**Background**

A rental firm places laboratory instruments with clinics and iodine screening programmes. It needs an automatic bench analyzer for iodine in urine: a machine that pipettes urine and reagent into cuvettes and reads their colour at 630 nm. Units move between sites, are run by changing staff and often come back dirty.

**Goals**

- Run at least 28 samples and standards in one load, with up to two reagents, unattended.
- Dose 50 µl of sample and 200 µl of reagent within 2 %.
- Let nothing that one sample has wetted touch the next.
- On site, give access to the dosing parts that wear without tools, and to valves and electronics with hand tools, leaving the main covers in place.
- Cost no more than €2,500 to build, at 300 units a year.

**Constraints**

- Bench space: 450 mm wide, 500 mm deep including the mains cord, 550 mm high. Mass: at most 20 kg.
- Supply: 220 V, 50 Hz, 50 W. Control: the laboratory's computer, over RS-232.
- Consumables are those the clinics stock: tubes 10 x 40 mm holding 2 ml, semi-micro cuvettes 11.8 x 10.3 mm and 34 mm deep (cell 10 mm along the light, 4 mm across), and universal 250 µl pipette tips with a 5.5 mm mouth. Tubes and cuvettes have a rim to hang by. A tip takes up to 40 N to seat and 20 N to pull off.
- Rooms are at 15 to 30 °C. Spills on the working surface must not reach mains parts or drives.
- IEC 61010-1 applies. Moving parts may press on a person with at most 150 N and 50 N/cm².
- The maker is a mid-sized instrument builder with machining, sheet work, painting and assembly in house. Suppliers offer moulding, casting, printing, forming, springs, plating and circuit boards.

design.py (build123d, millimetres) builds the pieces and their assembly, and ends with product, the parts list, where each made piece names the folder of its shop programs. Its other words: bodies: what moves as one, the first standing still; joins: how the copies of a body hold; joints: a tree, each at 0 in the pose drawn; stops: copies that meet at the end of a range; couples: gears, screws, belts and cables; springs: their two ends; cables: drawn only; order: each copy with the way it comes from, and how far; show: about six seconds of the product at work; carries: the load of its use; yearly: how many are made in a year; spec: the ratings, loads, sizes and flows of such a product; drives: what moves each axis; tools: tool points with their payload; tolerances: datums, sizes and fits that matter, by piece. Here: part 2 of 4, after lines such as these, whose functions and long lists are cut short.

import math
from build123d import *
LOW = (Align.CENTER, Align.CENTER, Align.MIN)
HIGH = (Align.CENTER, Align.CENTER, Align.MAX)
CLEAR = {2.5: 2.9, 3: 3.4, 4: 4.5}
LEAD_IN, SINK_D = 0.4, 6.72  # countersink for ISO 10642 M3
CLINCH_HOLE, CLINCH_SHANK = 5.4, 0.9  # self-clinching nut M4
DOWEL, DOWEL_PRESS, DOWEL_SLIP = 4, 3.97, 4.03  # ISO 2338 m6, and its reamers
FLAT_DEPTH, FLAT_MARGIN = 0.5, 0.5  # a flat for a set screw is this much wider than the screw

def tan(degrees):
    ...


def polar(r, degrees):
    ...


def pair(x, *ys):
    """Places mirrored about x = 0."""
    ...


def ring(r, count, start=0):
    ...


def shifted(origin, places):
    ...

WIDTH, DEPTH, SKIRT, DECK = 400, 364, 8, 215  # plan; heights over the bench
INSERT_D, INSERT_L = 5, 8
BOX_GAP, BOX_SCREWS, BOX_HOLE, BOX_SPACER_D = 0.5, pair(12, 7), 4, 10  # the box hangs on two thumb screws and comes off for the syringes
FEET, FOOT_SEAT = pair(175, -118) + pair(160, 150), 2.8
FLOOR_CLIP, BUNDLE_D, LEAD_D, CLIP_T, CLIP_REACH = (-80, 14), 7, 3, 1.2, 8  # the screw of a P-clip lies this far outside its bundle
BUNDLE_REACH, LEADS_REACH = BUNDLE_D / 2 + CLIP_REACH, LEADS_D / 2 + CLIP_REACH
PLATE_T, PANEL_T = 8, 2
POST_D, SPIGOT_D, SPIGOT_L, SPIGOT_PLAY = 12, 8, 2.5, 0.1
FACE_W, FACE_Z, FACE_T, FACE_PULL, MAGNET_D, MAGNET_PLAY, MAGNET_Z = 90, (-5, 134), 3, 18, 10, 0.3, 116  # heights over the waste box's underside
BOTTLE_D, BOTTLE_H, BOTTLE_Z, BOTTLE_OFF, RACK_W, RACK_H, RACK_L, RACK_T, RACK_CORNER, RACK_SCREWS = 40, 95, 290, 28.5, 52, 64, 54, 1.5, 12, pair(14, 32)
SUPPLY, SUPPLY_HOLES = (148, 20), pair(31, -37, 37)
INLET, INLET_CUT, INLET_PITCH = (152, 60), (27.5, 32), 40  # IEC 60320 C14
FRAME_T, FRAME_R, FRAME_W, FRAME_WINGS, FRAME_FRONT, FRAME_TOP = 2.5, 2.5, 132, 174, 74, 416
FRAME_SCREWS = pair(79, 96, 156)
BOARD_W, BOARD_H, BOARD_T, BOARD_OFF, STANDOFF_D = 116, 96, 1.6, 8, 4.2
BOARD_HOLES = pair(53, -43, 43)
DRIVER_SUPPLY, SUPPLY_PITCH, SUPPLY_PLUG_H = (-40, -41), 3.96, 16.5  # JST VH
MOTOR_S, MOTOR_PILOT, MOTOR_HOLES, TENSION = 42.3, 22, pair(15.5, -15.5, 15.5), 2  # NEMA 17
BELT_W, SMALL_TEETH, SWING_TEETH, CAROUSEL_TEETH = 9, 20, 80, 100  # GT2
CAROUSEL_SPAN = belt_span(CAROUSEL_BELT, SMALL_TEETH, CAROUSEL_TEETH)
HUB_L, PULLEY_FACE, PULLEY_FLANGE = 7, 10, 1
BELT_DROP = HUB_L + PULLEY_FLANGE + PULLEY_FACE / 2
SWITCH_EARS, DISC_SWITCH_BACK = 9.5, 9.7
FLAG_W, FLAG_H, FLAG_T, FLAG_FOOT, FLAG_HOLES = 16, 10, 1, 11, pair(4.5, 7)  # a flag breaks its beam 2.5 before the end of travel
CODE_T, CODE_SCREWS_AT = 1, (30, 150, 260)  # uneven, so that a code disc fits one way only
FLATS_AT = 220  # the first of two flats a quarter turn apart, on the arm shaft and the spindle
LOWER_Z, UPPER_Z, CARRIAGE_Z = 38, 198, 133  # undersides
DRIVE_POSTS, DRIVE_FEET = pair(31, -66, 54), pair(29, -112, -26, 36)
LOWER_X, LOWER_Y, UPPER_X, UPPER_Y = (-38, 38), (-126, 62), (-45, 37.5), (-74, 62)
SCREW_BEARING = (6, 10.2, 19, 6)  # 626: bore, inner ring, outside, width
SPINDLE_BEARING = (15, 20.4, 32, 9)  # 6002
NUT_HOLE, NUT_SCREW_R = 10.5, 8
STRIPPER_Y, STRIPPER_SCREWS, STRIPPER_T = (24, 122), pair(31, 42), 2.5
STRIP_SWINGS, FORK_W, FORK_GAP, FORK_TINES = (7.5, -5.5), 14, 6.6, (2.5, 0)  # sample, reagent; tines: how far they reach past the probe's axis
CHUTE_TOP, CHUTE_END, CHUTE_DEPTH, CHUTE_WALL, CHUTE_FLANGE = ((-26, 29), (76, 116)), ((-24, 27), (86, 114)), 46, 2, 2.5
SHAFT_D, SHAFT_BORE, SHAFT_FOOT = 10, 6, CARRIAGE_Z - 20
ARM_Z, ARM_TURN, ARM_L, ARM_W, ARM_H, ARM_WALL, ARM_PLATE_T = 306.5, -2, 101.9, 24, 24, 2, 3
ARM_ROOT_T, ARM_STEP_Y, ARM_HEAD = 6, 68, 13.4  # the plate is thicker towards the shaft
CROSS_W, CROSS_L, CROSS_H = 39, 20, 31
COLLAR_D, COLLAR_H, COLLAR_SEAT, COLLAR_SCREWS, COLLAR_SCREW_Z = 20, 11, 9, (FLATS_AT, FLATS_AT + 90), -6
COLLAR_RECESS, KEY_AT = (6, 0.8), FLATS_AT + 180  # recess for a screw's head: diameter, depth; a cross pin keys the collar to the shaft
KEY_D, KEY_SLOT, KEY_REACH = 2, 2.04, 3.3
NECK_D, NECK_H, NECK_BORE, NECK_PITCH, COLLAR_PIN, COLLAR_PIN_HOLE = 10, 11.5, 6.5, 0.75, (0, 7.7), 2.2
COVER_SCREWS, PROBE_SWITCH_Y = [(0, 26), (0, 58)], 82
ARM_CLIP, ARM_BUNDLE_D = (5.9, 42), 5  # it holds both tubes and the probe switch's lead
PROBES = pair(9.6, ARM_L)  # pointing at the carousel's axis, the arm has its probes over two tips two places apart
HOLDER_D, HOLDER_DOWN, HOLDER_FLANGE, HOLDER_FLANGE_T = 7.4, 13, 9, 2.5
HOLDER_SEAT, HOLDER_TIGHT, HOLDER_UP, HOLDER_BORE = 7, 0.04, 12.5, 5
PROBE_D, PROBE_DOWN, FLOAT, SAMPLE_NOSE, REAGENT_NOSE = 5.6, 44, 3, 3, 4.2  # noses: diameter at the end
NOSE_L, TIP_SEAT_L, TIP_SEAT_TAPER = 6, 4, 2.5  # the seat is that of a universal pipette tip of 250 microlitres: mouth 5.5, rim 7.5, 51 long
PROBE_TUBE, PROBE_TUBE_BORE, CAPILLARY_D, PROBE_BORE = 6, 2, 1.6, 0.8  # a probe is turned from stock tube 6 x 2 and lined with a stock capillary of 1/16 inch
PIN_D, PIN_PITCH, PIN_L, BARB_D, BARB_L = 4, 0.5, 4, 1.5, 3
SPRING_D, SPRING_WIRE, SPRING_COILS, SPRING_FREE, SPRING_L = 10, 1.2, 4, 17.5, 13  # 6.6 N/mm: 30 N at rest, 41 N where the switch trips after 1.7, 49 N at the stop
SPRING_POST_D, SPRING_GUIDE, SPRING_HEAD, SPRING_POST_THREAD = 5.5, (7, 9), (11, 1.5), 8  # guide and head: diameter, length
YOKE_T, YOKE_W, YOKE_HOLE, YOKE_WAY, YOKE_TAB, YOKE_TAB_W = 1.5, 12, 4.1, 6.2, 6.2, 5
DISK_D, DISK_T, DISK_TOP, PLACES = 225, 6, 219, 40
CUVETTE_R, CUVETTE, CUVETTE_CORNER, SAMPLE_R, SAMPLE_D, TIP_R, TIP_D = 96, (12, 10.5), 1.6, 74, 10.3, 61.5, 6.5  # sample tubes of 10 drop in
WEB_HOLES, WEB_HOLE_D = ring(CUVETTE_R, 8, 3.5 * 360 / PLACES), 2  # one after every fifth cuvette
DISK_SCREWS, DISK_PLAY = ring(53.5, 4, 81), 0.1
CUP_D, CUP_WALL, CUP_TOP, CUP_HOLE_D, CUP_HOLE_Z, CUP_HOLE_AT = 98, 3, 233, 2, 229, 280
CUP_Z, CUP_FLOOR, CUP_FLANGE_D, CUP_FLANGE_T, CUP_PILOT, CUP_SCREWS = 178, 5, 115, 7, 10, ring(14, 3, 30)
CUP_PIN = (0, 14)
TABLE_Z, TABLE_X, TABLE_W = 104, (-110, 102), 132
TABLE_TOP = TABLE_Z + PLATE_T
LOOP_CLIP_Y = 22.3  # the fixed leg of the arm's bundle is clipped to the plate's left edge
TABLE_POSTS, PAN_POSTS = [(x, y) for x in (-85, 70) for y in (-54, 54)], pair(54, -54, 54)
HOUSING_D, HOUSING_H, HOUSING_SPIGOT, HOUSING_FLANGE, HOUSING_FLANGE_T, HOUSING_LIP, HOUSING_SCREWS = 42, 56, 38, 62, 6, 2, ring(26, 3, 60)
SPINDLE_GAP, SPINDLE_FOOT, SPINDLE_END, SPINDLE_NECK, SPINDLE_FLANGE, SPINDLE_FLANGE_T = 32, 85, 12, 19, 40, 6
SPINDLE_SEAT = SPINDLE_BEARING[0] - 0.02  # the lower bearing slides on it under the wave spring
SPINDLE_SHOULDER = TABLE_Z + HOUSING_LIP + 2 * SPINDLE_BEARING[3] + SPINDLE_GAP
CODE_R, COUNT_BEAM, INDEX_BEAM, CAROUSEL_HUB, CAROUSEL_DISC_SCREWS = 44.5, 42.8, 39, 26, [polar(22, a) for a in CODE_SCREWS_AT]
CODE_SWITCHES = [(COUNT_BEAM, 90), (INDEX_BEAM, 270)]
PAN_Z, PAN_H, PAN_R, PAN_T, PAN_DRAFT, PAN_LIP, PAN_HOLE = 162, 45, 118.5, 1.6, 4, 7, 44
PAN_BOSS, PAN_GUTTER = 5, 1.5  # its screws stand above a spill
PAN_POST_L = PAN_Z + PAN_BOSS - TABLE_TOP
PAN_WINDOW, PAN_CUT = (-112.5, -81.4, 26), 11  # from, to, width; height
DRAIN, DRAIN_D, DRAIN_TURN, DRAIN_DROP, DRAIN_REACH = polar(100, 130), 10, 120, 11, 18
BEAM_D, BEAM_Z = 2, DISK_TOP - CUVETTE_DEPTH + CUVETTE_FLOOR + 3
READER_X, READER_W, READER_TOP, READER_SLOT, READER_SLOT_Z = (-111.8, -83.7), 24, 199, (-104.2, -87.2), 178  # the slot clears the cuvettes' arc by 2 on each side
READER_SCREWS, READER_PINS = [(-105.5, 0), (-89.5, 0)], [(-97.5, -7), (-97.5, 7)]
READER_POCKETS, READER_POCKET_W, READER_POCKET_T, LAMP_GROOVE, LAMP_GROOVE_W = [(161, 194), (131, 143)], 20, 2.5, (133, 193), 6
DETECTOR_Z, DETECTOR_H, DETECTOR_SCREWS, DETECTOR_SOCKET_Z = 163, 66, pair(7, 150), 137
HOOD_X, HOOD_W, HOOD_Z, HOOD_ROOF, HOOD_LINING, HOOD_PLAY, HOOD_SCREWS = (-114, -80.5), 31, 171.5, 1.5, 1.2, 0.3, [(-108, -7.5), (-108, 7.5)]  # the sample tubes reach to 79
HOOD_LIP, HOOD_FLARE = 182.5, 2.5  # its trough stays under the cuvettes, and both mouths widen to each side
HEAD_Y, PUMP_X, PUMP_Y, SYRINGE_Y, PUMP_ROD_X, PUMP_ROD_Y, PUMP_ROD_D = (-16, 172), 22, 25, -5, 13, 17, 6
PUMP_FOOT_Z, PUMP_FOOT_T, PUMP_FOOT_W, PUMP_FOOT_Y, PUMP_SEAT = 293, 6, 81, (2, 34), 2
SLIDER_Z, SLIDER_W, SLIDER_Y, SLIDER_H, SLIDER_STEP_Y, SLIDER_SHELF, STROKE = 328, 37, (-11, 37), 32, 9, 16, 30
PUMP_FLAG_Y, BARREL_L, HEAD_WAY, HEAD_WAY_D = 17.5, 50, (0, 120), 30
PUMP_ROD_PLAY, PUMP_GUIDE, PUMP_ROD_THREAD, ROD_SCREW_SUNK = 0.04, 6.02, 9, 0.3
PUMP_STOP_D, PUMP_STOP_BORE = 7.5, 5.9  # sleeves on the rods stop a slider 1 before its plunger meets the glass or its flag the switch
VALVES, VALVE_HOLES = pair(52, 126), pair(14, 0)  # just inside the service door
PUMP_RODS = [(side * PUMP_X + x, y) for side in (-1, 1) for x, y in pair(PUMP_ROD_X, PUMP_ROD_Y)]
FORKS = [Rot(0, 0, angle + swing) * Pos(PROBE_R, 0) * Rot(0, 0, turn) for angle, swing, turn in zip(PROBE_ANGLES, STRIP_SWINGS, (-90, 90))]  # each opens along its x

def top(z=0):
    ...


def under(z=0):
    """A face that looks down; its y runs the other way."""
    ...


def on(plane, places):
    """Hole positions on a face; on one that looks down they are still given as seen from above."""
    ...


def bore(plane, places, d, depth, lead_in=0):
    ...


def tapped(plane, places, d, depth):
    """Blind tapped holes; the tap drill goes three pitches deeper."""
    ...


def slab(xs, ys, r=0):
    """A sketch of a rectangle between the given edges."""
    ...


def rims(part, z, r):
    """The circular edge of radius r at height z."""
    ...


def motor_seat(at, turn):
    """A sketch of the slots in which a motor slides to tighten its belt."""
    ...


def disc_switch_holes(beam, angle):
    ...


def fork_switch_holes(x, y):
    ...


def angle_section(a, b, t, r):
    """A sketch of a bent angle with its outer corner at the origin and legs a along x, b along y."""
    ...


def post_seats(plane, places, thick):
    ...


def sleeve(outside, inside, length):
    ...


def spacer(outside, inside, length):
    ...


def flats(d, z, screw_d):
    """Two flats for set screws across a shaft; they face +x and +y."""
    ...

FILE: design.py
def make_chute():
    with BuildPart() as chute:
        with BuildSketch():
            add(slab(UPPER_X, STRIPPER_Y, 5))
        extrude(amount=CHUTE_FLANGE)
        for wall, mode in ((CHUTE_WALL, Mode.ADD), (0, Mode.SUBTRACT)):
            for ((left, right), (front, back)), z in ((CHUTE_END, -CHUTE_DEPTH), (CHUTE_TOP, CHUTE_FLANGE)):
                with BuildSketch(top(z)):
                    add(slab((left - wall, right + wall), (front - wall, back + wall), 1 + wall))
            loft(ruled=True, mode=mode)
        bore(top(CHUTE_FLANGE), STRIPPER_SCREWS, CLEAR[3] + 0.2, CHUTE_FLANGE)
        bore(top(CHUTE_FLANGE), DRIVE_POSTS[2:], 8.5, CHUTE_FLANGE)
    return chute.part


def make_tip_stripper():  # the reagent's fork stands 4 out into the mouth
    """A frame over the chute with a fork for each probe."""
    with BuildPart() as stripper:
        with BuildSketch():
            add(slab(UPPER_X, STRIPPER_Y, 5))
            add(slab(*CHUTE_TOP, 1), mode=Mode.SUBTRACT)
            for fork, tines in zip(FORKS, FORK_TINES):
                with Locations(fork):
                    add(slab((-12, tines), (-FORK_W / 2, FORK_W / 2), 1))
                with Locations(fork * Pos(5, 0)):
                    SlotCenterToCenter(10, FORK_GAP, mode=Mode.SUBTRACT)
        extrude(amount=STRIPPER_T)
        with on(top(STRIPPER_T), STRIPPER_SCREWS):
            CounterSinkHole(CLEAR[3] / 2, SINK_D / 2, STRIPPER_T, 90)
    return stripper.part


# ---------------------------------------------------------------- Arm
def radial(r, angle, z):
    return Plane((*polar(r, angle), z), x_dir=(0, 0, 1), z_dir=(*polar(1, angle), 0))


def make_arm_collar():
    with BuildPart() as collar:
        Cylinder(COLLAR_D / 2, COLLAR_H, align=HIGH)
        Cylinder(NECK_D / 2, NECK_H, align=LOW)  # M10 x 0.75
        chamfer(rims(collar, -COLLAR_H, COLLAR_D / 2) + rims(collar, NECK_H, NECK_D / 2), 0.5)
        Hole(NECK_BORE / 2)
        bore(under(-COLLAR_H), [(0, 0)], SHAFT_D, COLLAR_SEAT, LEAD_IN)
        bore(top(), [COLLAR_PIN], 2, 3.5)
        for angle in COLLAR_SCREWS:
            face, (d, depth) = radial(COLLAR_D / 2, angle, COLLAR_SCREW_Z), COLLAR_RECESS
            bore(face, [(0, 0)], d, depth)
            with on(face.offset(-depth), [(0, 0)]):
                CounterSinkHole(3 / 2, d / 2, COLLAR_D / 3, 118)
        bore(radial(COLLAR_D / 2, KEY_AT, COLLAR_SCREW_Z), [(0, 0)], KEY_D - 0.02, COLLAR_D / 3)
    return collar.part


def arm_outline():
    inset = ARM_WALL + 0.2
    with BuildSketch() as outline:
        Circle(ARM_W / 2 - inset)
        add(slab((inset - ARM_W / 2, ARM_W / 2 - inset), (0, ARM_L)))
        with Locations((0, ARM_L)):
            SlotOverall(CROSS_W - 2 * inset, ARM_HEAD)
    return outline.sketch


ARM_CLIP_SCREW = ARM_CLIP[0] - ARM_BUNDLE_D / 2 - CLIP_REACH, ARM_CLIP[1]


def make_arm_plate():
    face = top(ARM_ROOT_T)
    with BuildPart() as plate:
        with BuildSketch():
            add(arm_outline())
            offset(amount=1.6)  # the inside corners are round for the end mill
            offset(amount=-1.6)
        extrude(amount=ARM_ROOT_T)
        with BuildSketch(face):
            add(slab((-CROSS_W, CROSS_W), (ARM_STEP_Y, 2 * ARM_L)))
        extrude(amount=ARM_PLATE_T - ARM_ROOT_T, mode=Mode.SUBTRACT)
        bore(face, [(0, 0)], NECK_D + 0.1, ARM_ROOT_T)
        bore(face, [COLLAR_PIN], COLLAR_PIN_HOLE, ARM_ROOT_T)
        bore(face, PROBES, HOLDER_SEAT, ARM_ROOT_T)
        bore(face, COVER_SCREWS, 3.2, ARM_ROOT_T)
        bore(face, fork_switch_holes(0, PROBE_SWITCH_Y), 3, ARM_ROOT_T)
        bore(face, [ARM_CLIP_SCREW], 4, ARM_ROOT_T)
        with on(under(), [(0, ARM_L)]):
            CounterSinkHole(CLEAR[3] / 2, SINK_D / 2, ARM_PLATE_T, 90)
    return plate.part


def make_probe_holder():
    seat = (HOLDER_SEAT + HOLDER_TIGHT) / 2
    with BuildPart() as holder:
        Cylinder(HOLDER_D / 2, HOLDER_DOWN, align=HIGH)
        Cylinder(HOLDER_FLANGE / 2, HOLDER_FLANGE_T, align=HIGH)
        Cylinder(seat, HOLDER_UP, align=LOW)
        chamfer(rims(holder, HOLDER_UP, seat), LEAD_IN)
        chamfer(rims(holder, -HOLDER_DOWN, HOLDER_D / 2), LEAD_IN)
        Hole(HOLDER_BORE / 2)
    return holder.part


PROBE_GROOVE = HOLDER_UP, 3.3, 1.3  # relief of the thread: height, diameter, width
PROBE_STOP, PIN_TOP = -HOLDER_DOWN - FLOAT, HOLDER_UP + PIN_L
PROBE_TOP, SPRING_Z = PIN_TOP + BARB_L, HOLDER_UP + YOKE_T


def probe(nose_d):
    """A hollow probe whose nose leads from nose_d onto the seat for a tip."""
    guide, seat, inside, (z, d, w) = HOLDER_BORE / 2 - 0.03, PROBE_D / 2 - TIP_SEAT_L * tan(TIP_SEAT_TAPER), PROBE_TUBE_BORE / 2, PROBE_GROOVE
    with BuildPart() as body:
        with BuildSketch(Plane.XZ):
            Polygon((inside, -PROBE_DOWN), (nose_d / 2, -PROBE_DOWN), (seat, NOSE_L - TIP_SEAT_L - PROBE_DOWN), (PROBE_D / 2, NOSE_L - PROBE_DOWN),
                    (PROBE_D / 2, PROBE_STOP), (guide, PROBE_STOP), (guide, HOLDER_UP), (PIN_D / 2, HOLDER_UP),
                    (PIN_D / 2, PIN_TOP - LEAD_IN), (PIN_D / 2 - LEAD_IN, PIN_TOP), (inside, PIN_TOP), align=None)
        revolve(axis=Axis.Z)
        with Locations((0, 0, z)):
            add(sleeve(PIN_D + 1, d, w), mode=Mode.SUBTRACT)
    return body.part


def make_sample_probe():
    return probe(SAMPLE_NOSE)


def make_reagent_probe():
    return probe(REAGENT_NOSE)


def make_probe_capillary():  # flush with the nose; its upper end is the stub for the tube
    return sleeve(CAPILLARY_D, PROBE_BORE, PROBE_DOWN + PROBE_TOP)


SPRING_POST_L = SPRING_Z + SPRING_L - ARM_PLATE_T


def make_spring_post():  # stands on the arm plate between the probes; the spring presses from its head down on the yoke
    with BuildPart() as body:
        Cylinder(SPRING_POST_D / 2, SPRING_POST_L, align=LOW)
        with Locations((0, 0, SPRING_POST_L)):
            Cylinder(SPRING_GUIDE[0] / 2, SPRING_GUIDE[1], align=HIGH)
            Cylinder(SPRING_HEAD[0] / 2, SPRING_HEAD[1], align=LOW)
        chamfer(rims(body, 0, SPRING_POST_D / 2) + rims(body, SPRING_POST_L - SPRING_GUIDE[1], SPRING_GUIDE[0] / 2), LEAD_IN)
        tapped(under(), [(0, 0)], 3, SPRING_POST_THREAD)
    return body.part


def make_probe_spring():
    return sleeve(SPRING_D, SPRING_D - 2 * SPRING_WIRE, SPRING_L)


def make_probe_yoke():
    with BuildPart() as yoke:
        with BuildSketch():
            with Locations((0, ARM_L)):
                SlotCenterToCenter(2 * PROBES[1][0], YOKE_W)
        extrude(amount=YOKE_T)
        with BuildSketch(Plane((0, PROBE_SWITCH_Y - YOKE_T / 2, YOKE_T), x_dir=(0, 1, 0), z_dir=(-1, 0, 0))):
            add(angle_section(ARM_L - PROBE_SWITCH_Y, YOKE_TAB, YOKE_T, YOKE_T))
        extrude(amount=YOKE_TAB_W / 2, both=True)
        bore(top(YOKE_T), PROBES, YOKE_HOLE, YOKE_T)
        bore(top(YOKE_T), [(0, ARM_L)], YOKE_WAY, YOKE_T)
    return yoke.part


# ---------------------------------------------------------------- Carousel
def make_carousel_disk():
    with BuildPart() as disk:
        with BuildSketch():
            Circle(DISK_D / 2)
            Circle((CUP_D + DISK_PLAY) / 2, mode=Mode.SUBTRACT)
        extrude(amount=DISK_T)
        with BuildPart(mode=Mode.PRIVATE) as window:
            with BuildSketch():
                RectangleRounded(*CUVETTE, CUVETTE_CORNER)
            extrude(amount=DISK_T)
        with PolarLocations(CUVETTE_R, PLACES):
            add(window.part, mode=Mode.SUBTRACT)
        bore(top(DISK_T), ring(SAMPLE_R, PLACES), SAMPLE_D, DISK_T)
        bore(top(DISK_T), ring(TIP_R, PLACES), TIP_D, DISK_T)
        bore(top(DISK_T), WEB_HOLES, WEB_HOLE_D, DISK_T)
        with on(top(DISK_T), DISK_SCREWS):
            CounterSinkHole(CLEAR[3] / 2, SINK_D / 2, DISK_T, 90)
    return disk.part


CUP_H, CUP_SEAT = CUP_TOP - CUP_Z, DISK_TOP - DISK_T - CUP_Z


def make_cup():
    with BuildPart() as cup:
        Cylinder(CUP_D / 2, CUP_H, align=LOW)
        with Locations((0, 0, CUP_SEAT)):
            Cylinder(CUP_FLANGE_D / 2, CUP_FLANGE_T, align=HIGH)
        chamfer(rims(cup, CUP_H, CUP_D / 2) + rims(cup, 0, CUP_D / 2), 0.5)
        bore(top(CUP_H), [(0, 0)], CUP_D - 2 * CUP_WALL, CUP_H - CUP_FLOOR, 0.5)
        bore(top(CUP_FLOOR), [(0, 0)], CUP_PILOT, CUP_FLOOR)
        bore(top(CUP_FLOOR), CUP_SCREWS, CLEAR[4], CUP_FLOOR)
        bore(top(CUP_FLOOR), [CUP_PIN], DOWEL_SLIP, CUP_FLOOR)
        bore(top(CUP_SEAT), DISK_SCREWS, 3, CUP_FLANGE_T)
        bore(radial(CUP_D / 2, CUP_HOLE_AT, CUP_HOLE_Z - CUP_Z), [(0, 0)], CUP_HOLE_D, 2 * CUP_WALL)
    return cup.part


def from_flats(places):
    """Places on the carousel as the spindle has them, whose first flat faces +x."""
    return [tuple((Rot(0, 0, -FLATS_AT) * Pos(x, y)).position)[:2] for x, y in places]


SPINDLE_STEP = TABLE_Z - SPINDLE_FOOT  # the pulley stops here, which sets the wave spring


def make_spindle():
    shoulder, seat, pilot = SPINDLE_SHOULDER - SPINDLE_FOOT, CUP_Z - SPINDLE_FOOT, CUP_PILOT / 2 - 0.02
    with BuildPart() as spindle:
        Cylinder(SPINDLE_END / 2 - 0.01, SPINDLE_STEP, align=LOW)
        with Locations((0, 0, seat)):
            Cylinder(SPINDLE_SEAT / 2, seat - SPINDLE_STEP, align=HIGH)
            Cylinder(SPINDLE_NECK / 2, seat - shoulder, align=HIGH)
            Cylinder(SPINDLE_FLANGE / 2, SPINDLE_FLANGE_T, align=HIGH)
            Cylinder(pilot, CUP_FLOOR, align=LOW)
        chamfer(rims(spindle, 0, SPINDLE_END / 2 - 0.01) + rims(spindle, SPINDLE_STEP, SPINDLE_SEAT / 2) + rims(spindle, seat + CUP_FLOOR, pilot), LEAD_IN)
        flats(SPINDLE_END, SPINDLE_STEP - HUB_L / 2, 4)
        bore(top(seat), from_flats(CUP_SCREWS), 4, SPINDLE_FLANGE_T)
        bore(top(seat), from_flats([CUP_PIN]), DOWEL_PRESS, SPINDLE_FLANGE_T)
    return spindle.part


HOUSING_GROOVE = SPINDLE_SHOULDER - TABLE_Z, 33.7, 1.3  # DIN 472 for 32: height, diameter, width


def make_spindle_housing():
    spigot, (z, d, w) = HOUSING_SPIGOT / 2 - 0.02, HOUSING_GROOVE
    with BuildPart() as housing:
        Cylinder(spigot, PLATE_T, align=LOW)
        with Locations((0, 0, PLATE_T)):
            Cylinder(HOUSING_FLANGE / 2, HOUSING_FLANGE_T, align=LOW)
            Cylinder(HOUSING_D / 2, HOUSING_H - PLATE_T, align=LOW)
        chamfer(rims(housing, 0, spigot) + rims(housing, HOUSING_H, HOUSING_D / 2), 0.6)
        Hole(SPINDLE_BEARING[2] / 2 - 2)
        bore(top(HOUSING_H), [(0, 0)], SPINDLE_BEARING[2], HOUSING_H - HOUSING_LIP, 0.6)
        bore(top(z + w), [(0, 0)], d, w)
        bore(top(PLATE_T + HOUSING_FLANGE_T), HOUSING_SCREWS, CLEAR[4], HOUSING_FLANGE_T)
    return housing.part


def make_spindle_spacer():
    return spacer(SPINDLE_BEARING[2] - 0.1, SPINDLE_BEARING[2] - 4, SPINDLE_GAP - 0.1)


def make_carousel_code_disc():  # a slot for each place and a window for the first
    with BuildPart() as disc:
        with BuildSketch():
            Circle(CODE_R)
            with PolarLocations(CODE_R, PLACES):
                Rectangle(7, 2, mode=Mode.SUBTRACT)
            with PolarLocations(INDEX_BEAM - 0.5, 1, CODE_SWITCHES[1][1]):
                Rectangle(3, 3, mode=Mode.SUBTRACT)
        extrude(amount=CODE_T)
        bore(top(CODE_T), [(0, 0)], CAROUSEL_HUB + 0.3, CODE_T)
        bore(top(CODE_T), CAROUSEL_DISC_SCREWS, CLEAR[3], CODE_T)
    return disc.part


CODE_SWITCH_HOLES = [hole for switch in CODE_SWITCHES for hole in disc_switch_holes(*switch)]
TABLE_EDGE = Plane((TABLE_X[0], LOOP_CLIP_Y + BUNDLE_REACH, PLATE_T / 2), x_dir=(0, 1, 0), z_dir=(-1, 0, 0))


def make_carousel_plate():
    face = under()
    with BuildPart() as plate:
        with BuildSketch():
            add(slab(TABLE_X, (-TABLE_W / 2, TABLE_W / 2), 15))
            add(motor_seat((CAROUSEL_SPAN, 0), 0), mode=Mode.SUBTRACT)
        extrude(amount=PLATE_T)
        post_seats(face, TABLE_POSTS, PLATE_T)
        bore(face, [(0, 0)], HOUSING_SPIGOT, PLATE_T)
        bore(face, HOUSING_SCREWS + PAN_POSTS, 4, PLATE_T)
        bore(face, CODE_SWITCH_HOLES, 3, PLATE_T)
        bore(face, READER_SCREWS, CLEAR[4], PLATE_T)
        bore(face, READER_PINS, DOWEL_PRESS, PLATE_T)
        tapped(TABLE_EDGE, [(0, 0)], 4, 9)
    return plate.part


def pan_body(rise):
    """The pan's inside, drawn on above its rim; islands keep spills from the spindle, the reader and the screws."""
    crest, slope, margin = PAN_T + PAN_LIP, PAN_LIP + 2, 3
    with BuildPart() as body:
        with BuildSketch(Plane.XZ) as section:
            edge = lambda z: (PAN_R - (PAN_H - z) * tan(PAN_DRAFT), z)
            Polygon((0, PAN_T), edge(PAN_T), edge(PAN_H + rise), (0, PAN_H + rise), align=None)
            fillet(section.vertices().group_by(Axis.Y)[0].sort_by(Axis.X)[-1], 4)
        revolve(axis=Axis.Z)
        with Locations((0, 0, crest)):
            Cone(PAN_HOLE / 2 + margin + slope, PAN_HOLE / 2 + margin, slope, align=HIGH, mode=Mode.SUBTRACT)
        with on(top(PAN_T + PAN_BOSS), PAN_POSTS):
            Cone(2 * margin + slope, 2 * margin, slope, align=HIGH, mode=Mode.SUBTRACT)
        for drop, reach in ((0, 0), (PAN_GUTTER, slope)):  # it falls away from the reader's window on all four sides, into a gutter along the wall
            with BuildPart(mode=Mode.SUBTRACT) as island:
                foot = 0.5 + slope + drop
                with BuildSketch(top(crest - drop)):
                    add(slab((PAN_WINDOW[0] - foot - reach, PAN_WINDOW[1] + foot), (-PAN_WINDOW[2] / 2 - foot, PAN_WINDOW[2] / 2 + foot)))
                extrude(amount=-slope - 1)
                chamfer(island.edges().group_by(Axis.Z)[-1], slope)
    return body.part


def pan_window():
    return slab(PAN_WINDOW[:2], (-PAN_WINDOW[2] / 2, PAN_WINDOW[2] / 2), 1.6)


def make_drip_pan():
    with BuildPart() as pan:
        add(pan_body(0))
        offset(amount=PAN_T, openings=pan.faces().sort_by(Axis.Z)[-1], kind=Kind.ARC)
        bore(top(PAN_H), [(0, 0)], PAN_HOLE, PAN_H)
        bore(top(PAN_H), PAN_POSTS, CLEAR[4] + 1, PAN_H)
        bore(top(PAN_T), [DRAIN], DRAIN_D, PAN_T)
        with BuildSketch():
            add(pan_window())
        extrude(amount=PAN_CUT, mode=Mode.SUBTRACT)
    return pan.part


def reader_slot(lining=0):
    """A sketch (x, z) of the cuvettes' way through the reader, so far inside the block's slot."""
    return slab((READER_SLOT[0] + lining, READER_SLOT[1] - lining), (READER_SLOT_Z + lining, READER_TOP + 10), 4.5 - lining)

def make_reader_block():
    outer = Plane((READER_X[0], 0, -TABLE_TOP), x_dir=(0, -1, 0), z_dir=(-1, 0, 0))
    inner = Plane((READER_X[1], 0, -TABLE_TOP), x_dir=(0, 1, 0), z_dir=(1, 0, 0))
    with BuildPart() as block:
        with BuildSketch(Plane.XZ):
            add(slab(READER_X, (0, READER_TOP - TABLE_TOP)))
            with Locations((0, -TABLE_TOP)):
                add(reader_slot(), mode=Mode.SUBTRACT)
        extrude(amount=READER_W / 2, both=True)
        with BuildSketch(inner):  # the detector board closes these pockets against stray light
            for span in READER_POCKETS:
                add(slab((-READER_POCKET_W / 2, READER_POCKET_W / 2), span, 2.75))
        extrude(amount=-READER_POCKET_T, mode=Mode.SUBTRACT)
        with BuildSketch(outer):  # the lamp's wires run down under the hood and the pan
            add(slab((-LAMP_GROOVE_W / 2, LAMP_GROOVE_W / 2), LAMP_GROOVE, 2.75))
        extrude(amount=-READER_POCKET_T, mode=Mode.SUBTRACT)
        beam = [(0, BEAM_Z)]
        bore(outer, beam, BEAM_D, READER_X[1] - READER_X[0])
        bore(outer, beam, 3.1, READER_SLOT[0] - READER_X[0] + 1)
        bore(outer, beam, 4, READER_POCKET_T + 1)
        tapped(inner, DETECTOR_SCREWS, 3, 7)
        tapped(top(READER_TOP - TABLE_TOP), HOOD_SCREWS, 3, 6)
        tapped(under(), READER_SCREWS, 4, 10)
        bore(under(), READER_PINS, DOWEL_SLIP, 9)
    return block.part


def make_reader_hood():  # covers lamp and detector board and overhangs the pan's window; its roof's underside lies on z = 0
    (outer, inner), inside = READER_SLOT, READER_W / 2 + HOOD_PLAY
    room = slab((READER_X[0] - HOOD_PLAY, READER_X[1] + BOARD_T + HOOD_PLAY), (HOOD_Z, READER_TOP))
    trough = reader_slot(HOOD_PLAY) & slab(READER_X, (HOOD_Z, HOOD_LIP))
    with BuildPart() as hood:
        with BuildSketch(top(HOOD_ROOF)):
            add(slab(HOOD_X, (-HOOD_W / 2, HOOD_W / 2), 3))
        extrude(amount=HOOD_Z - READER_TOP - HOOD_ROOF)
        for shape, half in ((room - trough, inside), (reader_slot(HOOD_PLAY + HOOD_LINING), HOOD_W)):
            with BuildSketch(Plane.XZ):
                with Locations((0, -READER_TOP)):
                    add(shape)
            extrude(amount=half, both=True, mode=Mode.SUBTRACT)
        with BuildSketch(top(HOOD_ROOF)):  # the cuvettes' way, as wide as the block's slot
            Polygon((outer, 0), (inner, 0), (inner, inside), (inner + HOOD_FLARE, HOOD_W / 2), (outer - HOOD_FLARE, HOOD_W / 2), (outer, inside), align=None)
            mirror(about=Plane.XZ)
        extrude(amount=HOOD_LIP - READER_TOP - HOOD_ROOF, mode=Mode.SUBTRACT)
        bore(top(HOOD_ROOF), HOOD_SCREWS, CLEAR[3], HOOD_ROOF)
    return hood.part


# ---------------------------------------------------------------- Syringe pumps
PUMPS = pair(PUMP_X, 0)
PUMP_MOTOR_HOLES = [hole for x, _ in PUMPS for hole in shifted((x, PUMP_Y), MOTOR_HOLES)]
PUMP_SWITCH_HOLES = [hole for x, _ in PUMPS for hole in fork_switch_holes(x, PUMP_FLAG_Y)]
SLIDER_FLAG_HOLES = [(x, PUMP_FLAG_Y - y) for x, y in FLAG_HOLES]
VALVE_SCREWS = [hole for valve in VALVES for hole in shifted(valve, VALVE_HOLES)]
PUMP_ROD_L = FRAME_TOP - PUMP_FOOT_Z - PUMP_FOOT_T + 2 * PUMP_SEAT


def make_head_plate():
    face = under()
    with BuildPart() as plate:
        with BuildSketch():
            add(slab((-FRAME_WINGS / 2, FRAME_WINGS / 2), HEAD_Y, 8))
        extrude(amount=PLATE_T)
        bore(face, FRAME_SCREWS, CLEAR[4] + 0.5, PLATE_T)
        bore(face, pair(PUMP_X, PUMP_Y), MOTOR_PILOT + 0.1, PLATE_T, LEAD_IN)
        bore(face, PUMP_MOTOR_HOLES, CLEAR[3], PLATE_T)
        with on(top(PLATE_T), PUMP_RODS):  # under the motors
            CounterSinkHole(CLEAR[3] / 2, SINK_D / 2 + ROD_SCREW_SUNK, PLATE_T, 90)
        bore(face, VALVE_SCREWS, 3, PLATE_T)
        bore(face, PUMP_RODS, PUMP_ROD_D, PUMP_SEAT)
        bore(face, pair(PUMP_X, SYRINGE_Y), 6, PLATE_T)
        bore(face, [HEAD_WAY], HEAD_WAY_D, PLATE_T, LEAD_IN)
    return plate.part


def make_pump_foot():
    face = top(PUMP_FOOT_T)
    with BuildPart() as foot:
        with BuildSketch():
            add(slab((-PUMP_FOOT_W / 2, PUMP_FOOT_W / 2), PUMP_FOOT_Y, 4))
        extrude(amount=PUMP_FOOT_T)
        bore(face, PUMP_RODS, CLEAR[3], PUMP_FOOT_T)
        bore(face, PUMP_RODS, PUMP_ROD_D, PUMP_SEAT)
        bore(face, PUMP_SWITCH_HOLES + BOX_SCREWS, 3, PUMP_FOOT_T)
    return foot.part


def make_pump_rod():
    with BuildPart() as rod:
        Cylinder((PUMP_ROD_D - PUMP_ROD_PLAY) / 2, PUMP_ROD_L, align=LOW)
        chamfer(rod.edges().filter_by(GeomType.CIRCLE), 0.3)
        tapped(top(PUMP_ROD_L), [(0, 0)], 3, PUMP_ROD_THREAD)
        tapped(under(), [(0, 0)], 3, PUMP_ROD_THREAD)
    return rod.part


LOWER_STOP_Z, UPPER_STOP_Z = SLIDER_Z - STROKE / 2, SLIDER_Z + SLIDER_H + STROKE / 2  # where the slider meets them


def make_lower_pump_stop():
    return spacer(PUMP_STOP_D, PUMP_STOP_BORE, LOWER_STOP_Z - PUMP_FOOT_Z - PUMP_FOOT_T)


def make_upper_pump_stop():
    return spacer(PUMP_STOP_D, PUMP_STOP_BORE, FRAME_TOP - UPPER_STOP_Z)


def make_pump_slider():
    """Long guides close beside the nut, and a shelf for the plunger."""
    face = top(SLIDER_H)
    with BuildPart() as slider:
        with BuildSketch():
            add(slab((-SLIDER_W / 2, SLIDER_W / 2), SLIDER_Y, 3))
        extrude(amount=SLIDER_H)
        with BuildSketch(face):
            add(slab((-SLIDER_W / 2, SLIDER_W / 2), (SLIDER_Y[0], SLIDER_STEP_Y)))
        extrude(amount=SLIDER_SHELF - SLIDER_H, mode=Mode.SUBTRACT)
        bore(face, pair(PUMP_ROD_X, PUMP_ROD_Y), PUMP_GUIDE, SLIDER_H, LEAD_IN)
        bore(face, [(0, PUMP_Y)], NUT_HOLE, SLIDER_H)
        bore(face, [(0, SYRINGE_Y)], CLEAR[3], SLIDER_H)
        tapped(face, pair(NUT_SCREW_R, PUMP_Y), 3, 9)
        tapped(under(), SLIDER_FLAG_HOLES, 3, 9)
    return slider.part


# ---------------------------------------------------------------- Boards
def bare_board(w, h, holes):
    with BuildPart() as board:
        Box(w, h, BOARD_T, align=LOW)
        bore(top(BOARD_T), holes, 3.2, BOARD_T)
    return board.part


def make_driver_board():
    with BuildPart() as board:
        add(bare_board(BOARD_W, BOARD_H, BOARD_HOLES))
        bore(top(BOARD_T), shifted(DRIVER_SUPPLY, pair(SUPPLY_PITCH / 2, 0)), 1.7, BOARD_T)
    return board.part


def make_main_board():
    return bare_board(BOARD_W, BOARD_H, BOARD_HOLES)


DETECTOR_HOLES = shifted((0, -DETECTOR_Z), DETECTOR_SCREWS)


def make_detector_board():
    return bare_board(READER_W, DETECTOR_H, DETECTOR_HOLES)


# ---------------------------------------------------------------- Bought parts, to their sizes
def screw(kind, d, length):
    """ISO 4762 cap, ISO 7380 button, ISO 7045 pan or ISO 10642 countersunk head; the shank points down."""
    head_d, head_h, key = {("cap", 3): (5.5, 3, 2.5), ("button", 3): (5.7, 1.65, 2), ("button", 4): (7.6, 2.2, 2.5), ("pan", 3): (5.6, 2.4, 0), ("sunk", 3): (6.7, 0, 2),
                           ("pan", 2.9): (5.5, 2.4, 0), ("button", 2.5): (4.7, 1.4, 1.5)}[kind, d]
    with BuildPart() as body:
        Cylinder(d / 2, length, align=HIGH)
        chamfer(rims(body, -length, d / 2), d / 9)
        if kind == "sunk":
            Cone(d / 2, head_d / 2, (head_d - d) / 2, align=HIGH)
        else:
            Cylinder(head_d / 2, head_h, align=LOW)
            fillet(rims(body, head_h, head_d / 2), 0.3 if kind == "cap" else head_h * 0.62)
        with BuildSketch(top(head_h)):
            if key:
                RegularPolygon(key / 2, 6, major_radius=False)
            else:
                Rectangle(head_d / 2, 0.7)
                Rectangle(0.7, head_d / 2)
        extrude(amount=-1.2, mode=Mode.SUBTRACT)
    return body.part


def nut(flats, d, height):
    with BuildPart() as body:
        with BuildSketch():
            RegularPolygon(flats / 2, 6, major_radius=False)
            Circle(d / 2, mode=Mode.SUBTRACT)
        extrude(amount=height)
    return body.part


def pin(d, length):
    with BuildPart() as body:
        Cylinder(d / 2, length, align=LOW)
        chamfer(body.edges().filter_by(GeomType.CIRCLE), d / 10)
    return body.part


BORE_CLIP_T = 1.2  # ring thickness
BORE_CLIP_LUG = 5.4  # height of the lugs, across the ring
BORE_CLIP_B = 3.2  # ring's width opposite the gap
BORE_CLIP_HOLE = 2.5  # plier holes
BORE_CLIP_GROOVE = 33.7  # groove diameter
BORE_CLIP_GAP = 6.6  # gap between the lugs, fitted


def make_bore_clip_ring():
    outer = BORE_CLIP_GROOVE / 2  # it presses on the groove's floor
    reach, across = outer - BORE_CLIP_LUG + BORE_CLIP_HOLE, BORE_CLIP_GAP / 2 + BORE_CLIP_HOLE  # a plier hole from the middle of the ring, and of the gap
    turn = math.asin(across / reach)
    with BuildPart() as ring:
        with BuildSketch() as flat:
            Circle(outer + BORE_CLIP_B)
            with Locations((0, -0.2 * BORE_CLIP_B)):
                Circle(outer - 0.8 * BORE_CLIP_B, mode=Mode.SUBTRACT)  # off centre: the ring thins towards its lugs
            with Locations(Location((0, 0, 0), (0, 0, math.degrees(turn)))):
                with Locations((-BORE_CLIP_GAP / 4, -outer)):
                    Rectangle(2 * BORE_CLIP_HOLE + BORE_CLIP_GAP / 2, 2 * BORE_CLIP_LUG)
            mirror(about=Plane.YZ)
            Circle(outer, mode=Mode.INTERSECT)
            Rectangle(BORE_CLIP_GAP, 2 * outer, align=(Align.CENTER, Align.MAX), mode=Mode.SUBTRACT)
            fillet(flat.vertices(), 0.2 * BORE_CLIP_B)
            with Locations(*[(side * across, -reach * math.cos(turn)) for side in (-1, 1)]):
                Circle(BORE_CLIP_HOLE / 2, mode=Mode.SUBTRACT)  # for the pliers
        extrude(amount=BORE_CLIP_T)
    return ring.part


SHAFT_CLIP_T = 1  # ring thickness
SHAFT_CLIP_LUG = 3.3  # height of the lugs, across the ring
SHAFT_CLIP_B = 1.8  # ring's width opposite the gap
SHAFT_CLIP_HOLE = 1.5  # plier holes
SHAFT_CLIP_WIDE = 3.0  # width of a lug, along the ring
SHAFT_CLIP_GROOVE = 9.6  # groove diameter
SHAFT_CLIP_GAP = 2.4  # gap between the lugs, fitted


def make_shaft_clip_ring():
    inner = SHAFT_CLIP_GROOVE / 2  # it sits on the groove's floor
    across = SHAFT_CLIP_GAP / 2 + SHAFT_CLIP_WIDE / 2  # from the middle to a plier hole
    with BuildPart() as ring:
        with BuildSketch() as flat:
            with Locations((0, 0.2 * SHAFT_CLIP_B)):
                Circle(inner + 0.8 * SHAFT_CLIP_B)  # off centre: the ring thins towards its lugs
            with Locations((-across, -0.6 * inner), (across, -0.6 * inner)):
                Rectangle(SHAFT_CLIP_WIDE, inner + SHAFT_CLIP_LUG, align=(Align.CENTER, Align.MAX))
            Circle(inner + SHAFT_CLIP_LUG, mode=Mode.INTERSECT)
            Circle(inner, mode=Mode.SUBTRACT)
            Rectangle(SHAFT_CLIP_GAP, inner + 2 * SHAFT_CLIP_LUG, align=(Align.CENTER, Align.MAX), mode=Mode.SUBTRACT)
            fillet(flat.vertices(), 0.15 * SHAFT_CLIP_B)
            down = math.sqrt((inner + SHAFT_CLIP_LUG - SHAFT_CLIP_HOLE) ** 2 - across**2)
            with Locations((-across, -down), (across, -down)):
                Circle(SHAFT_CLIP_HOLE / 2, mode=Mode.SUBTRACT)  # for the pliers
        extrude(amount=SHAFT_CLIP_T)
    return ring.part


def inner_ring(bearing):
    return sleeve(bearing[1], bearing[0], bearing[3])


def outer_ring(bearing):
    """With its balls and shields."""
    _, inner, outside, width = bearing
    with BuildPart() as body:
        add(sleeve(outside, inner + 0.1, width))
        for face in (top(width), under()):
            bore(face, [(0, 0)], outside - (outside - inner) * 0.45, 0.3)
    return body.part


def make_foot():
    with BuildPart() as foot:
        Cone(8.5, 10, SKIRT, align=HIGH)
        fillet(foot.edges().group_by(Axis.Z)[0], 1)
        Hole(2.15)
        bore(under(-SKIRT), [(0, 0)], 9, SKIRT - FOOT_SEAT)
        bore(under(-FOOT_SEAT), [(0, 0)], 10.6, 1)  # the washer, moulded in
    return foot.part


def make_clinch_nut():
    with BuildPart() as body:
        Cylinder(3.95, 2, align=LOW)
        Cylinder(CLINCH_HOLE / 2, CLINCH_SHANK, align=HIGH)
        Hole(2)
    return body.part


def make_lock_nut():
    with BuildPart() as body:
        add(nut(5, 2.5, 2))
        Cylinder(2.3, 2.75, align=LOW)
        Hole(1.25)
    return body.part


def make_jack_screw():
    with BuildPart() as body:
        with BuildSketch():
            RegularPolygon(2.5, 6, major_radius=False)
        extrude(amount=4.8)
        Cylinder(1.5, 7, align=HIGH)
        bore(top(4.8), [(0, 0)], 2.8, 3.8)  # 4-40 UNC for the plug
    return body.part


CLIP_W, CLIP_GRIP = 10, 2 * CLIP_T + 0.2


def make_p_clip(d):
    """The cable runs along y above x = 0, the screw lies at +x."""
    r, b, end = d / 2 + CLIP_T / 2, 1 + CLIP_T / 2, d / 2 + CLIP_REACH + 5  # to the middle of the band: the loop, the upper leg's bend
    loop, leg = r + CLIP_T / 2, CLIP_GRIP - CLIP_T / 2
    fall = math.degrees(math.asin((loop - leg - b) / (r + b)))
    knee = polar(r + b, fall)[0]
    with BuildPart() as band:
        with BuildLine(Plane.XZ) as path:
            Line((end, CLIP_T / 2), (0, CLIP_T / 2))
            CenterArc((0, loop), r, -90, -270 - fall)
            CenterArc((knee, leg + b), b, 180 - fall, 90 + fall)
            Line((knee, leg), (end, leg))
        with BuildSketch(Plane((end, 0, CLIP_T / 2), x_dir=(0, 1, 0), z_dir=(-1, 0, 0))):
            Rectangle(CLIP_W, CLIP_T)
        sweep(path=path.line)
        bore(top(CLIP_GRIP), [(d / 2 + CLIP_REACH, 0)], 4.4, CLIP_GRIP)
        fillet(band.edges().filter_by(Axis.Z).group_by(Axis.X)[-1], 4)
    return band.part


STICK_CLIP_EYE = 2.8


def make_stick_clip():
    """Its wires run along y."""
    with BuildPart() as clip:
        with BuildSketch():
            RectangleRounded(13, 13, 2)
        extrude(amount=1.2)
        with BuildSketch(Plane.XZ):
            add(slab((-2.6, 2.6), (0, 2 * STICK_CLIP_EYE), 1.5))
            with Locations((0, STICK_CLIP_EYE)):
                Rectangle(3.2, 3.2, mode=Mode.SUBTRACT)
            add(slab((0, 2.6), (1.2, 2.2)), mode=Mode.SUBTRACT)
        extrude(amount=3, both=True)
    return clip.part


def make_cable_tie():
    """Round a post, and three leads on its -x side."""
    stretch = 1.2 * LEAD_D
    with BuildPart() as tie:
        with BuildSketch():
            with Locations((-stretch / 2, 0)):
                SlotCenterToCenter(stretch, POST_D + 2)
                SlotCenterToCenter(stretch, POST_D, mode=Mode.SUBTRACT)
        extrude(amount=1.25, both=True)
        with Locations((-stretch / 2, POST_D / 2 + 2.25, 0)):
            Box(4.5, 3.5, 4.5)
    return tie.part


THUMB_SCREW_L, PLUNGER_SCREW_L = 16, 20  # both are turned by hand


def make_thumb_screw(length=THUMB_SCREW_L):
    with BuildPart() as body:
        Cylinder(1.5, length, align=HIGH)
        Cylinder(6, 2.5, align=LOW)
        chamfer(rims(body, -length, 1.5) + rims(body, 0, 6) + rims(body, 2.5, 6), 0.3)
    return body.part


def make_magnet():
    with BuildPart() as magnet:
        Cylinder(MAGNET_D / 2, FACE_T, align=LOW)
        chamfer(magnet.edges().filter_by(GeomType.CIRCLE), 0.2)
    return magnet.part


def make_insert():
    with BuildPart() as insert:
        Cylinder(INSERT_D / 2, INSERT_L, align=HIGH)
        Hole(2)
    return insert.part


def make_pan_standoff():
    with BuildPart() as standoff:
        with BuildSketch():
            RegularPolygon(3.5, 6, major_radius=False)
        extrude(amount=PAN_POST_L)
        Cylinder(2, 7, align=HIGH)
        bore(top(PAN_POST_L), [(0, 0)], 4, 11)
    return standoff.part


def make_grommet(hole, way, t):
    with BuildPart() as grommet:
        lip = 1 + hole / 12
        Cylinder(hole / 2 + lip, t + 1.25 * lip)
        fillet(grommet.edges().filter_by(GeomType.CIRCLE), lip / 4)
        with Locations((0, 0, -t / 2)):
            add(sleeve(2 * hole, hole, t), mode=Mode.SUBTRACT)
        Hole(way / 2)
    return grommet.part


def make_drain_elbow():
    """Its spigot ends flush with the pan's floor; the barb points along x."""
    with BuildPart() as elbow:
        Cylinder(DRAIN_D / 2 - 0.03, PAN_T, align=LOW)
        Cylinder(DRAIN_D / 2 + 3, 2, align=HIGH)
        Cylinder(DRAIN_D / 2, DRAIN_DROP + 4, align=HIGH)
        barb = radial(DRAIN_REACH, 0, -DRAIN_DROP)
        with on(barb, [(0, 0)]):
            Cylinder(3.3, DRAIN_REACH, align=HIGH)
        bore(top(PAN_T), [(0, 0)], 7, PAN_T + DRAIN_DROP + 2.5)
        bore(barb, [(0, 0)], 5, DRAIN_REACH)
    return elbow.part


BOTTLE_CAP, BOTTLE_PORTS = (26, 12), pair(4, 0)


def make_bottle():
    d, h = BOTTLE_CAP
    with BuildPart() as bottle:
        for wall, mode in ((0, Mode.ADD), (1, Mode.SUBTRACT)):
            with BuildSketch(Plane.XZ):
                Polygon((0, wall), (BOTTLE_D / 2 - wall, wall), (BOTTLE_D / 2 - wall, BOTTLE_H - h - 8), (d / 2 - wall, BOTTLE_H - h), (d / 2 - wall, BOTTLE_H - 2 * wall), (0, BOTTLE_H - 2 * wall), align=None)
            revolve(axis=Axis.Z, mode=mode)
        fillet(rims(bottle, 0, BOTTLE_D / 2), 1.5)
        bore(top(BOTTLE_H), BOTTLE_PORTS, 2.2, 2)  # the tubes leave room for air
    return bottle.part


VALVE_FLANGE, VALVE_PORTS = 3, {"syringe": (0, -14, 17), "probe": (-4, 14, 17), "water": (4, 14, 17)}


def make_valve():
    with BuildPart() as valve:
        Box(34, 18, VALVE_FLANGE, align=LOW)
        Box(20, 18, 22, align=LOW)
        Cylinder(8.5, 42, align=LOW)  # coil
        for x, y, z in VALVE_PORTS.values():
            with Locations(Location((x, y / 2, z), (90, 0, 0))):
                Cylinder(BARB_D / 2, abs(y))
                Cylinder(PROBE_BORE / 2, abs(y), mode=Mode.SUBTRACT)
        bore(top(VALVE_FLANGE), VALVE_HOLES, 3.2, VALVE_FLANGE)
    return valve.part


SLIM_PLUG = (4.6, -3.7, 5.5)  # beside the probe switch


def make_slim_plug():
    with BuildPart() as plug:
        with Locations(SLIM_PLUG):
            Box(2.8, 5, 4)
    return plug.part


def make_cable_bush():
    with BuildPart() as bush:
        Cylinder(NECK_D / 2 - 0.5, 0.8, align=LOW)
        Cylinder(NECK_BORE / 2 + 0.04, NECK_H + COLLAR_H - COLLAR_SEAT, align=HIGH)
        Hole(NECK_BORE / 2 - 0.4)
    return bush.part


FOOT_BUSH_T = 1.5


def make_foot_bush():
    with BuildPart() as bush:
        Cylinder(SHAFT_D / 2 - 0.5, FOOT_BUSH_T, align=HIGH)
        Cylinder(SHAFT_BORE / 2 + 0.04, 8, align=LOW)
        Hole(SHAFT_BORE / 2 - 0.4)
        fillet(rims(bush, -FOOT_BUSH_T, SHAFT_BORE / 2 - 0.4), 1.2)
    return bush.part


def motor_block(z, height):
    with BuildPart() as block:
        with Locations((0, 0, z)):
            Box(MOTOR_S, MOTOR_S, height, align=HIGH)
        chamfer(block.edges().filter_by(Axis.Z), 4.5)
    return block.part


MOTOR_FRONT, MOTOR_REAR, MOTOR_LONG, MOTOR_SHORT, MOTOR_PLUG = 8, 9, 40, 34, 2.5


def motor_socket(length):
    return Location((0, -MOTOR_S / 2, MOTOR_REAR * 0.6 - length))


def make_motor_caps(length, shaft_d):
    with BuildPart() as caps:
        add(motor_block(0, MOTOR_FRONT))
        add(motor_block(MOTOR_REAR - length, MOTOR_REAR))
        Cylinder(MOTOR_PILOT / 2, 2, align=LOW)
        bore(top(2), [(0, 0)], shaft_d + 0.2, MOTOR_FRONT + 1)
        bore(top(), MOTOR_HOLES, 3, 4.5)
        bore(under(-length), MOTOR_HOLES, 5.6, 1.2)
        with Locations(motor_socket(length)):
            Box(14, 12, 4.6, mode=Mode.SUBTRACT)
    return caps.part


def make_motor_stator(length):
    return motor_block(-MOTOR_FRONT, length - MOTOR_FRONT - MOTOR_REAR)


def make_motor_plug(length):
    with BuildPart() as plug:
        with Locations(motor_socket(length) * Pos(0, 3 - MOTOR_PLUG / 2)):
            Box(14, 6 + MOTOR_PLUG, 4.6)
    return plug.part


def make_motor_shaft(d=5, length=24):
    with BuildPart() as shaft:
        with Locations((0, 0, 1.2 - MOTOR_FRONT)):
            Cylinder(d / 2, length + MOTOR_FRONT - 1.2, align=LOW)
        chamfer(shaft.edges().group_by(Axis.Z)[-1], d * 0.06)
        if d == 5:
            with Locations((0, 2, length)):
                Box(d, d, 15, align=(Align.CENTER, Align.MIN, Align.MAX), mode=Mode.SUBTRACT)
    return shaft.part


NUT_FLANGE, LIFT_SCREW_L, JOURNALS = 3.5, UPPER_Z - 1 - LOWER_Z - PLATE_T, (26, 6.5)


def make_lead_nut():
    with BuildPart() as body:
        with Locations((0, 0, -10)):
            Cylinder(5.1, 15, align=LOW)
        Cylinder(11, NUT_FLANGE, align=LOW)
        Hole(4.05)
        bore(top(NUT_FLANGE), ring(NUT_SCREW_R, 4), 3.5, NUT_FLANGE)
    return body.part


def make_lift_screw():
    with BuildPart() as body:
        Cylinder(4, LIFT_SCREW_L, align=LOW)
        with Locations((0, 0, -JOURNALS[0])):
            Cylinder(SCREW_BEARING[0] / 2, LIFT_SCREW_L + sum(JOURNALS), align=LOW)
        chamfer(body.edges().filter_by(GeomType.CIRCLE).group_by(Axis.Z)[0] + body.edges().filter_by(GeomType.CIRCLE).group_by(Axis.Z)[-1], LEAD_IN)
        with Locations((0, FLAT_DEPTH - SCREW_BEARING[0] / 2, -PLATE_T - 1)):  # flat for the pulley's set screw
            Box(8, 8, JOURNALS[0], align=(Align.CENTER, Align.MAX, Align.MAX), mode=Mode.SUBTRACT)
    return body.part


def make_pulley(teeth, bore_d, hub, set_screw, side_holes=(), first=0):
    """GT2 with two flanges; the hub's end lies on z = 0."""
    outside, length = 2 * teeth / math.pi - 0.51, HUB_L + PULLEY_FACE + 2 * PULLEY_FLANGE
    with BuildPart() as pulley:
        with BuildSketch(top(HUB_L + PULLEY_FLANGE)):
            Circle(outside / 2)
            with PolarLocations(outside / 2, teeth):
                Polygon((0.3, 0.72), (-0.45, 0.58), (-0.78, 0.28), (-0.78, -0.28), (-0.45, -0.58), (0.3, -0.72), align=None, mode=Mode.SUBTRACT)
        extrude(amount=PULLEY_FACE)
        with Locations((0, 0, HUB_L), (0, 0, length - PULLEY_FLANGE)):
            Cylinder(max(round(outside + 5), hub) / 2 if teeth > SMALL_TEETH else hub / 2, PULLEY_FLANGE, align=LOW)
        Cylinder(hub / 2, HUB_L, align=LOW)
        bore(top(length), [(0, 0)], bore_d, length)
        for angle in (first, first + 90):
            bore(radial(hub / 2, angle, HUB_L / 2), [(0, 0)], set_screw + 0.06 * (teeth == SMALL_TEETH), hub / 2)
        if side_holes:
            bore(under(HUB_L), side_holes, 3, 7)
    return pulley.part


def make_set_screws(bore_d, d):
    """As they come in a small pulley; the second sits on the shaft's flat."""
    with BuildPart() as screws:
        for angle, tip in ((0, bore_d / 2), (90, bore_d / 2 - FLAT_DEPTH)):
            with BuildSketch(radial(tip, angle, HUB_L / 2)):
                Circle(d / 2)
            extrude(amount=5)
            with BuildSketch(radial(tip + 5, angle, HUB_L / 2)):
                RegularPolygon(d / 4, 6, major_radius=False)
            extrude(amount=-2.5, mode=Mode.SUBTRACT)
    return screws.part


SET_SCREW_L = 6


def make_set_screw():  # ISO 4026 M4
    with BuildPart() as body:
        Cylinder(2, SET_SCREW_L, align=HIGH)
        chamfer(rims(body, -SET_SCREW_L, 2), 0.45)
        with BuildSketch():
            RegularPolygon(1, 6, major_radius=False)
        extrude(amount=-2.3, mode=Mode.SUBTRACT)
    return body.part


def belt_point(large, span, s, h):
    """The point s along a belt, clockwise from the top of the small pulley, and h outside its pitch line."""
    r1, r2 = SMALL_TEETH / math.pi, large / math.pi
    a = math.asin((r1 - r2) / span)
    run, wrap = span * math.cos(a), r2 * (math.pi - 2 * a)
    if s < run:
        return (r1 + h) * math.sin(a) + s * math.cos(a), (r1 + h) * math.cos(a) - s * math.sin(a)
    if s < run + wrap:
        x, y = polar(r2 + h, math.degrees(math.pi / 2 - a - (s - run) / r2))
        return span + x, y
    s -= run + wrap
    if s < run:
        return span + (r2 + h) * math.sin(a) - s * math.cos(a), -(r2 + h) * math.cos(a) - s * math.sin(a)
    return polar(r1 + h, math.degrees(a - math.pi / 2 - (s - run) / r1))


def make_belt(teeth, large, span):
    tooth, back = [(-0.68, -0.254), (-0.48, -0.72), (-0.22, -0.96), (0.22, -0.96), (0.48, -0.72), (0.68, -0.254)], 0.376
    a = math.asin((SMALL_TEETH - large) / math.pi / span)
    r1, r2 = SMALL_TEETH / math.pi + back, large / math.pi + back
    p, q = (r1 * math.sin(a), r1 * math.cos(a)), (span + r2 * math.sin(a), r2 * math.cos(a))
    with BuildPart() as belt:
        with BuildLine() as outside:
            Line(p, q)
            ThreePointArc(q, (span + r2, 0), (q[0], -q[1]))
            Line((q[0], -q[1]), (p[0], -p[1]))
            ThreePointArc((p[0], -p[1]), (-r1, 0), p)
        inside = Wire.make_polygon([belt_point(large, span, 2 * k + 1 + u, h) for k in range(teeth) for u, h in tooth])
        extrude(Face(outside.wire(), [inside]), amount=BELT_W, dir=(0, 0, 1))
    return belt.part


def belt_drive(motor, z, heading, teeth, large, span):
    """Places of the motor's pulley, the driven pulley and their belt, hubs up and hanging down from z, with the teeth in mesh."""
    line = Location((*motor, z), (0, 0, heading))
    x1, y1 = belt_point(large, span, 2 * teeth - 1, 0)
    x2, y2 = belt_point(large, span, 2 * math.ceil(span / 2) + 3, 0)
    flip = Rot(180, 0, 0)
    return (line * Rot(0, 0, math.degrees(math.atan2(y1, x1))) * flip, line * Pos(span, 0) * Rot(0, 0, math.degrees(math.atan2(y2, x2 - span))) * flip,
            line * Pos(0, 0, -BELT_DROP - BELT_W / 2))


def make_fork_switch():
    with BuildPart() as switch:
        Box(6.4, 2 * SWITCH_EARS + 6, 3, align=LOW)
        Box(6.4, 12.4, 8.5, align=LOW)
        with Locations((0, 0, 3)):
            Box(7, 3.2, 6, align=LOW, mode=Mode.SUBTRACT)
        bore(top(3), fork_switch_holes(0, 0), 3.2, 3)
    return switch.part


def make_disc_switch():
    """The beam runs along z through the origin."""
    with BuildPart() as switch:
        with BuildSketch(Plane.XZ):
            add(slab((-2.5, 13), (0, 13.4)))
            add(slab((-3, 6.5), (4.5, 9.5)), mode=Mode.SUBTRACT)
        extrude(amount=3.3, both=True)
        with Locations((DISC_SWITCH_BACK, 0, 0)):
            Box(6.6, 2 * SWITCH_EARS + 6.4, 3, align=LOW)
        bore(top(3), disc_switch_holes(0, 0), 3.2, 3)
    return switch.part


LAMP_LEGS = 1.5  # cut short


def make_lamp():
    with BuildPart() as lamp:
        Cylinder(1.5, 5.1, align=LOW)
        fillet(lamp.edges().group_by(Axis.Z)[-1], 1.4)
        Cylinder(1.9, 1, align=LOW)
        with Locations((-1.25, 0, 0), (1.25, 0, 0)):
            Box(0.5, 0.5, LAMP_LEGS, align=HIGH)
    return lamp.part


SYRINGE_NOSE, BUTTON_H = PLATE_T + 5, 6


def make_syringe_barrel(bore_d):
    with BuildPart() as barrel:
        Cylinder(5, BARREL_L, align=HIGH)
        Cylinder(3, PLATE_T, align=LOW)  # M6
        Cylinder(BARB_D / 2, SYRINGE_NOSE, align=LOW)
        Hole(PROBE_BORE / 2)
        bore(under(-BARREL_L), [(0, 0)], bore_d, BARREL_L - 6)
    return barrel.part


def make_syringe_plunger(bore_d):
    with BuildPart() as plunger:
        Cylinder(4, BUTTON_H, align=LOW)
        Cylinder(bore_d / 2 - 0.2, BUTTON_H + BARREL_L - 6, align=LOW)
        with Locations((0, 0, BUTTON_H + BARREL_L - 6)):
            Cylinder(bore_d / 2 - 0.02, 4, align=HIGH)  # only the seal touches the glass
        bore(under(), [(0, 0)], 3, 5)
    return plunger.part


SUPPLY_TERMINALS = {name: (33.25 - 9.5 * k, 41, 19.5) for k, name in enumerate(("live", "neutral", "earth", "minus", "plus"))}


def make_supply():
    with BuildPart() as supply:
        with Locations((0, -8.5, 0)):
            Box(82, 82, 30, align=LOW)
        Box(82, 99, 1.5, align=LOW)
        with Locations((14.25, 40, 0)):
            Box(49, 15, 17, align=LOW)
            with GridLocations(9.5, 0, 6, 1):
                Box(1.5, 15, 25, align=LOW)
        with Locations(*SUPPLY_HOLES):
            Cylinder(3, 3, align=LOW)
        with Locations(*SUPPLY_TERMINALS.values()):
            Cylinder(3.3, 2.5, align=HIGH)
        with Locations((0, -8.5, 30)):
            with GridLocations(8, 8, 8, 8):
                Cylinder(2.5, 2, mode=Mode.SUBTRACT)
        bore(under(), SUPPLY_HOLES, 3, 2.5)  # a screw may enter by 2
    return supply.part


INLET_TABS, INLET_BEHIND = {"live": (7, 3), "neutral": (-7, 3), "earth": (0, 7)}, 32
INLET_MOUTH = [(-12.3, -3.3), (12.3, -3.3), (12.3, 8.3), (7.3, 13.3), (-7.3, 13.3), (-12.3, 8.3)]  # IEC 60320 C14


def make_inlet():
    with BuildPart() as inlet:
        with BuildSketch():
            RectangleRounded(31, 36, 2)
            SlotCenterToCenter(INLET_PITCH, 10)
        extrude(amount=3)
        with BuildSketch():
            RectangleRounded(INLET_CUT[0] - 0.4, INLET_CUT[1] - 0.4, 2.3)
        extrude(amount=-24)
        with BuildSketch(top(3)):
            Polygon(*INLET_MOUTH, align=None)
        extrude(amount=-16.5, mode=Mode.SUBTRACT)
        with on(top(), INLET_TABS.values()):
            Box(0.8, 4.8, INLET_BEHIND, align=HIGH)
        with on(top(3), pair(INLET_PITCH / 2, 0)):
            CounterSinkHole(1.7, 3.35, 3, 90)
        with BuildSketch(top(3)):  # fuse drawer
            with Locations((0, -10.2)):
                Rectangle(24, 8)
                Rectangle(23, 7, mode=Mode.SUBTRACT)
        extrude(amount=-1.5, mode=Mode.SUBTRACT)
    return inlet.part


CONNECTOR_L = 48


def make_cord_connector():
    with BuildPart() as connector:
        with BuildSketch(top(3)):
            Polygon(*INLET_MOUTH, align=None)
        extrude(amount=-16.5)
        with on(top(), INLET_TABS.values()):
            Box(0.76, 4.8, 14, align=HIGH, mode=Mode.SUBTRACT)
        with BuildSketch(top(3)):
            with Locations((0, 5)):
                RectangleRounded(28, 19, 5)
        extrude(amount=27, taper=4)
        with Locations((0, 5, 30)):
            Cone(6.5, 5, CONNECTOR_L - 30, align=LOW)
    return connector.part


def make_mains_plug():
    with BuildPart() as plug:
        with BuildSketch(Plane.YZ):
            with Locations((0, 15)):
                RectangleRounded(34, 30, 8)
        extrude(amount=24)
        with Locations((0, 0, 23), (0, -7, 10), (0, 7, 10)):
            Box(18, 1.5, 6.3, align=(Align.MAX, Align.CENTER, Align.CENTER))
    return plug.part
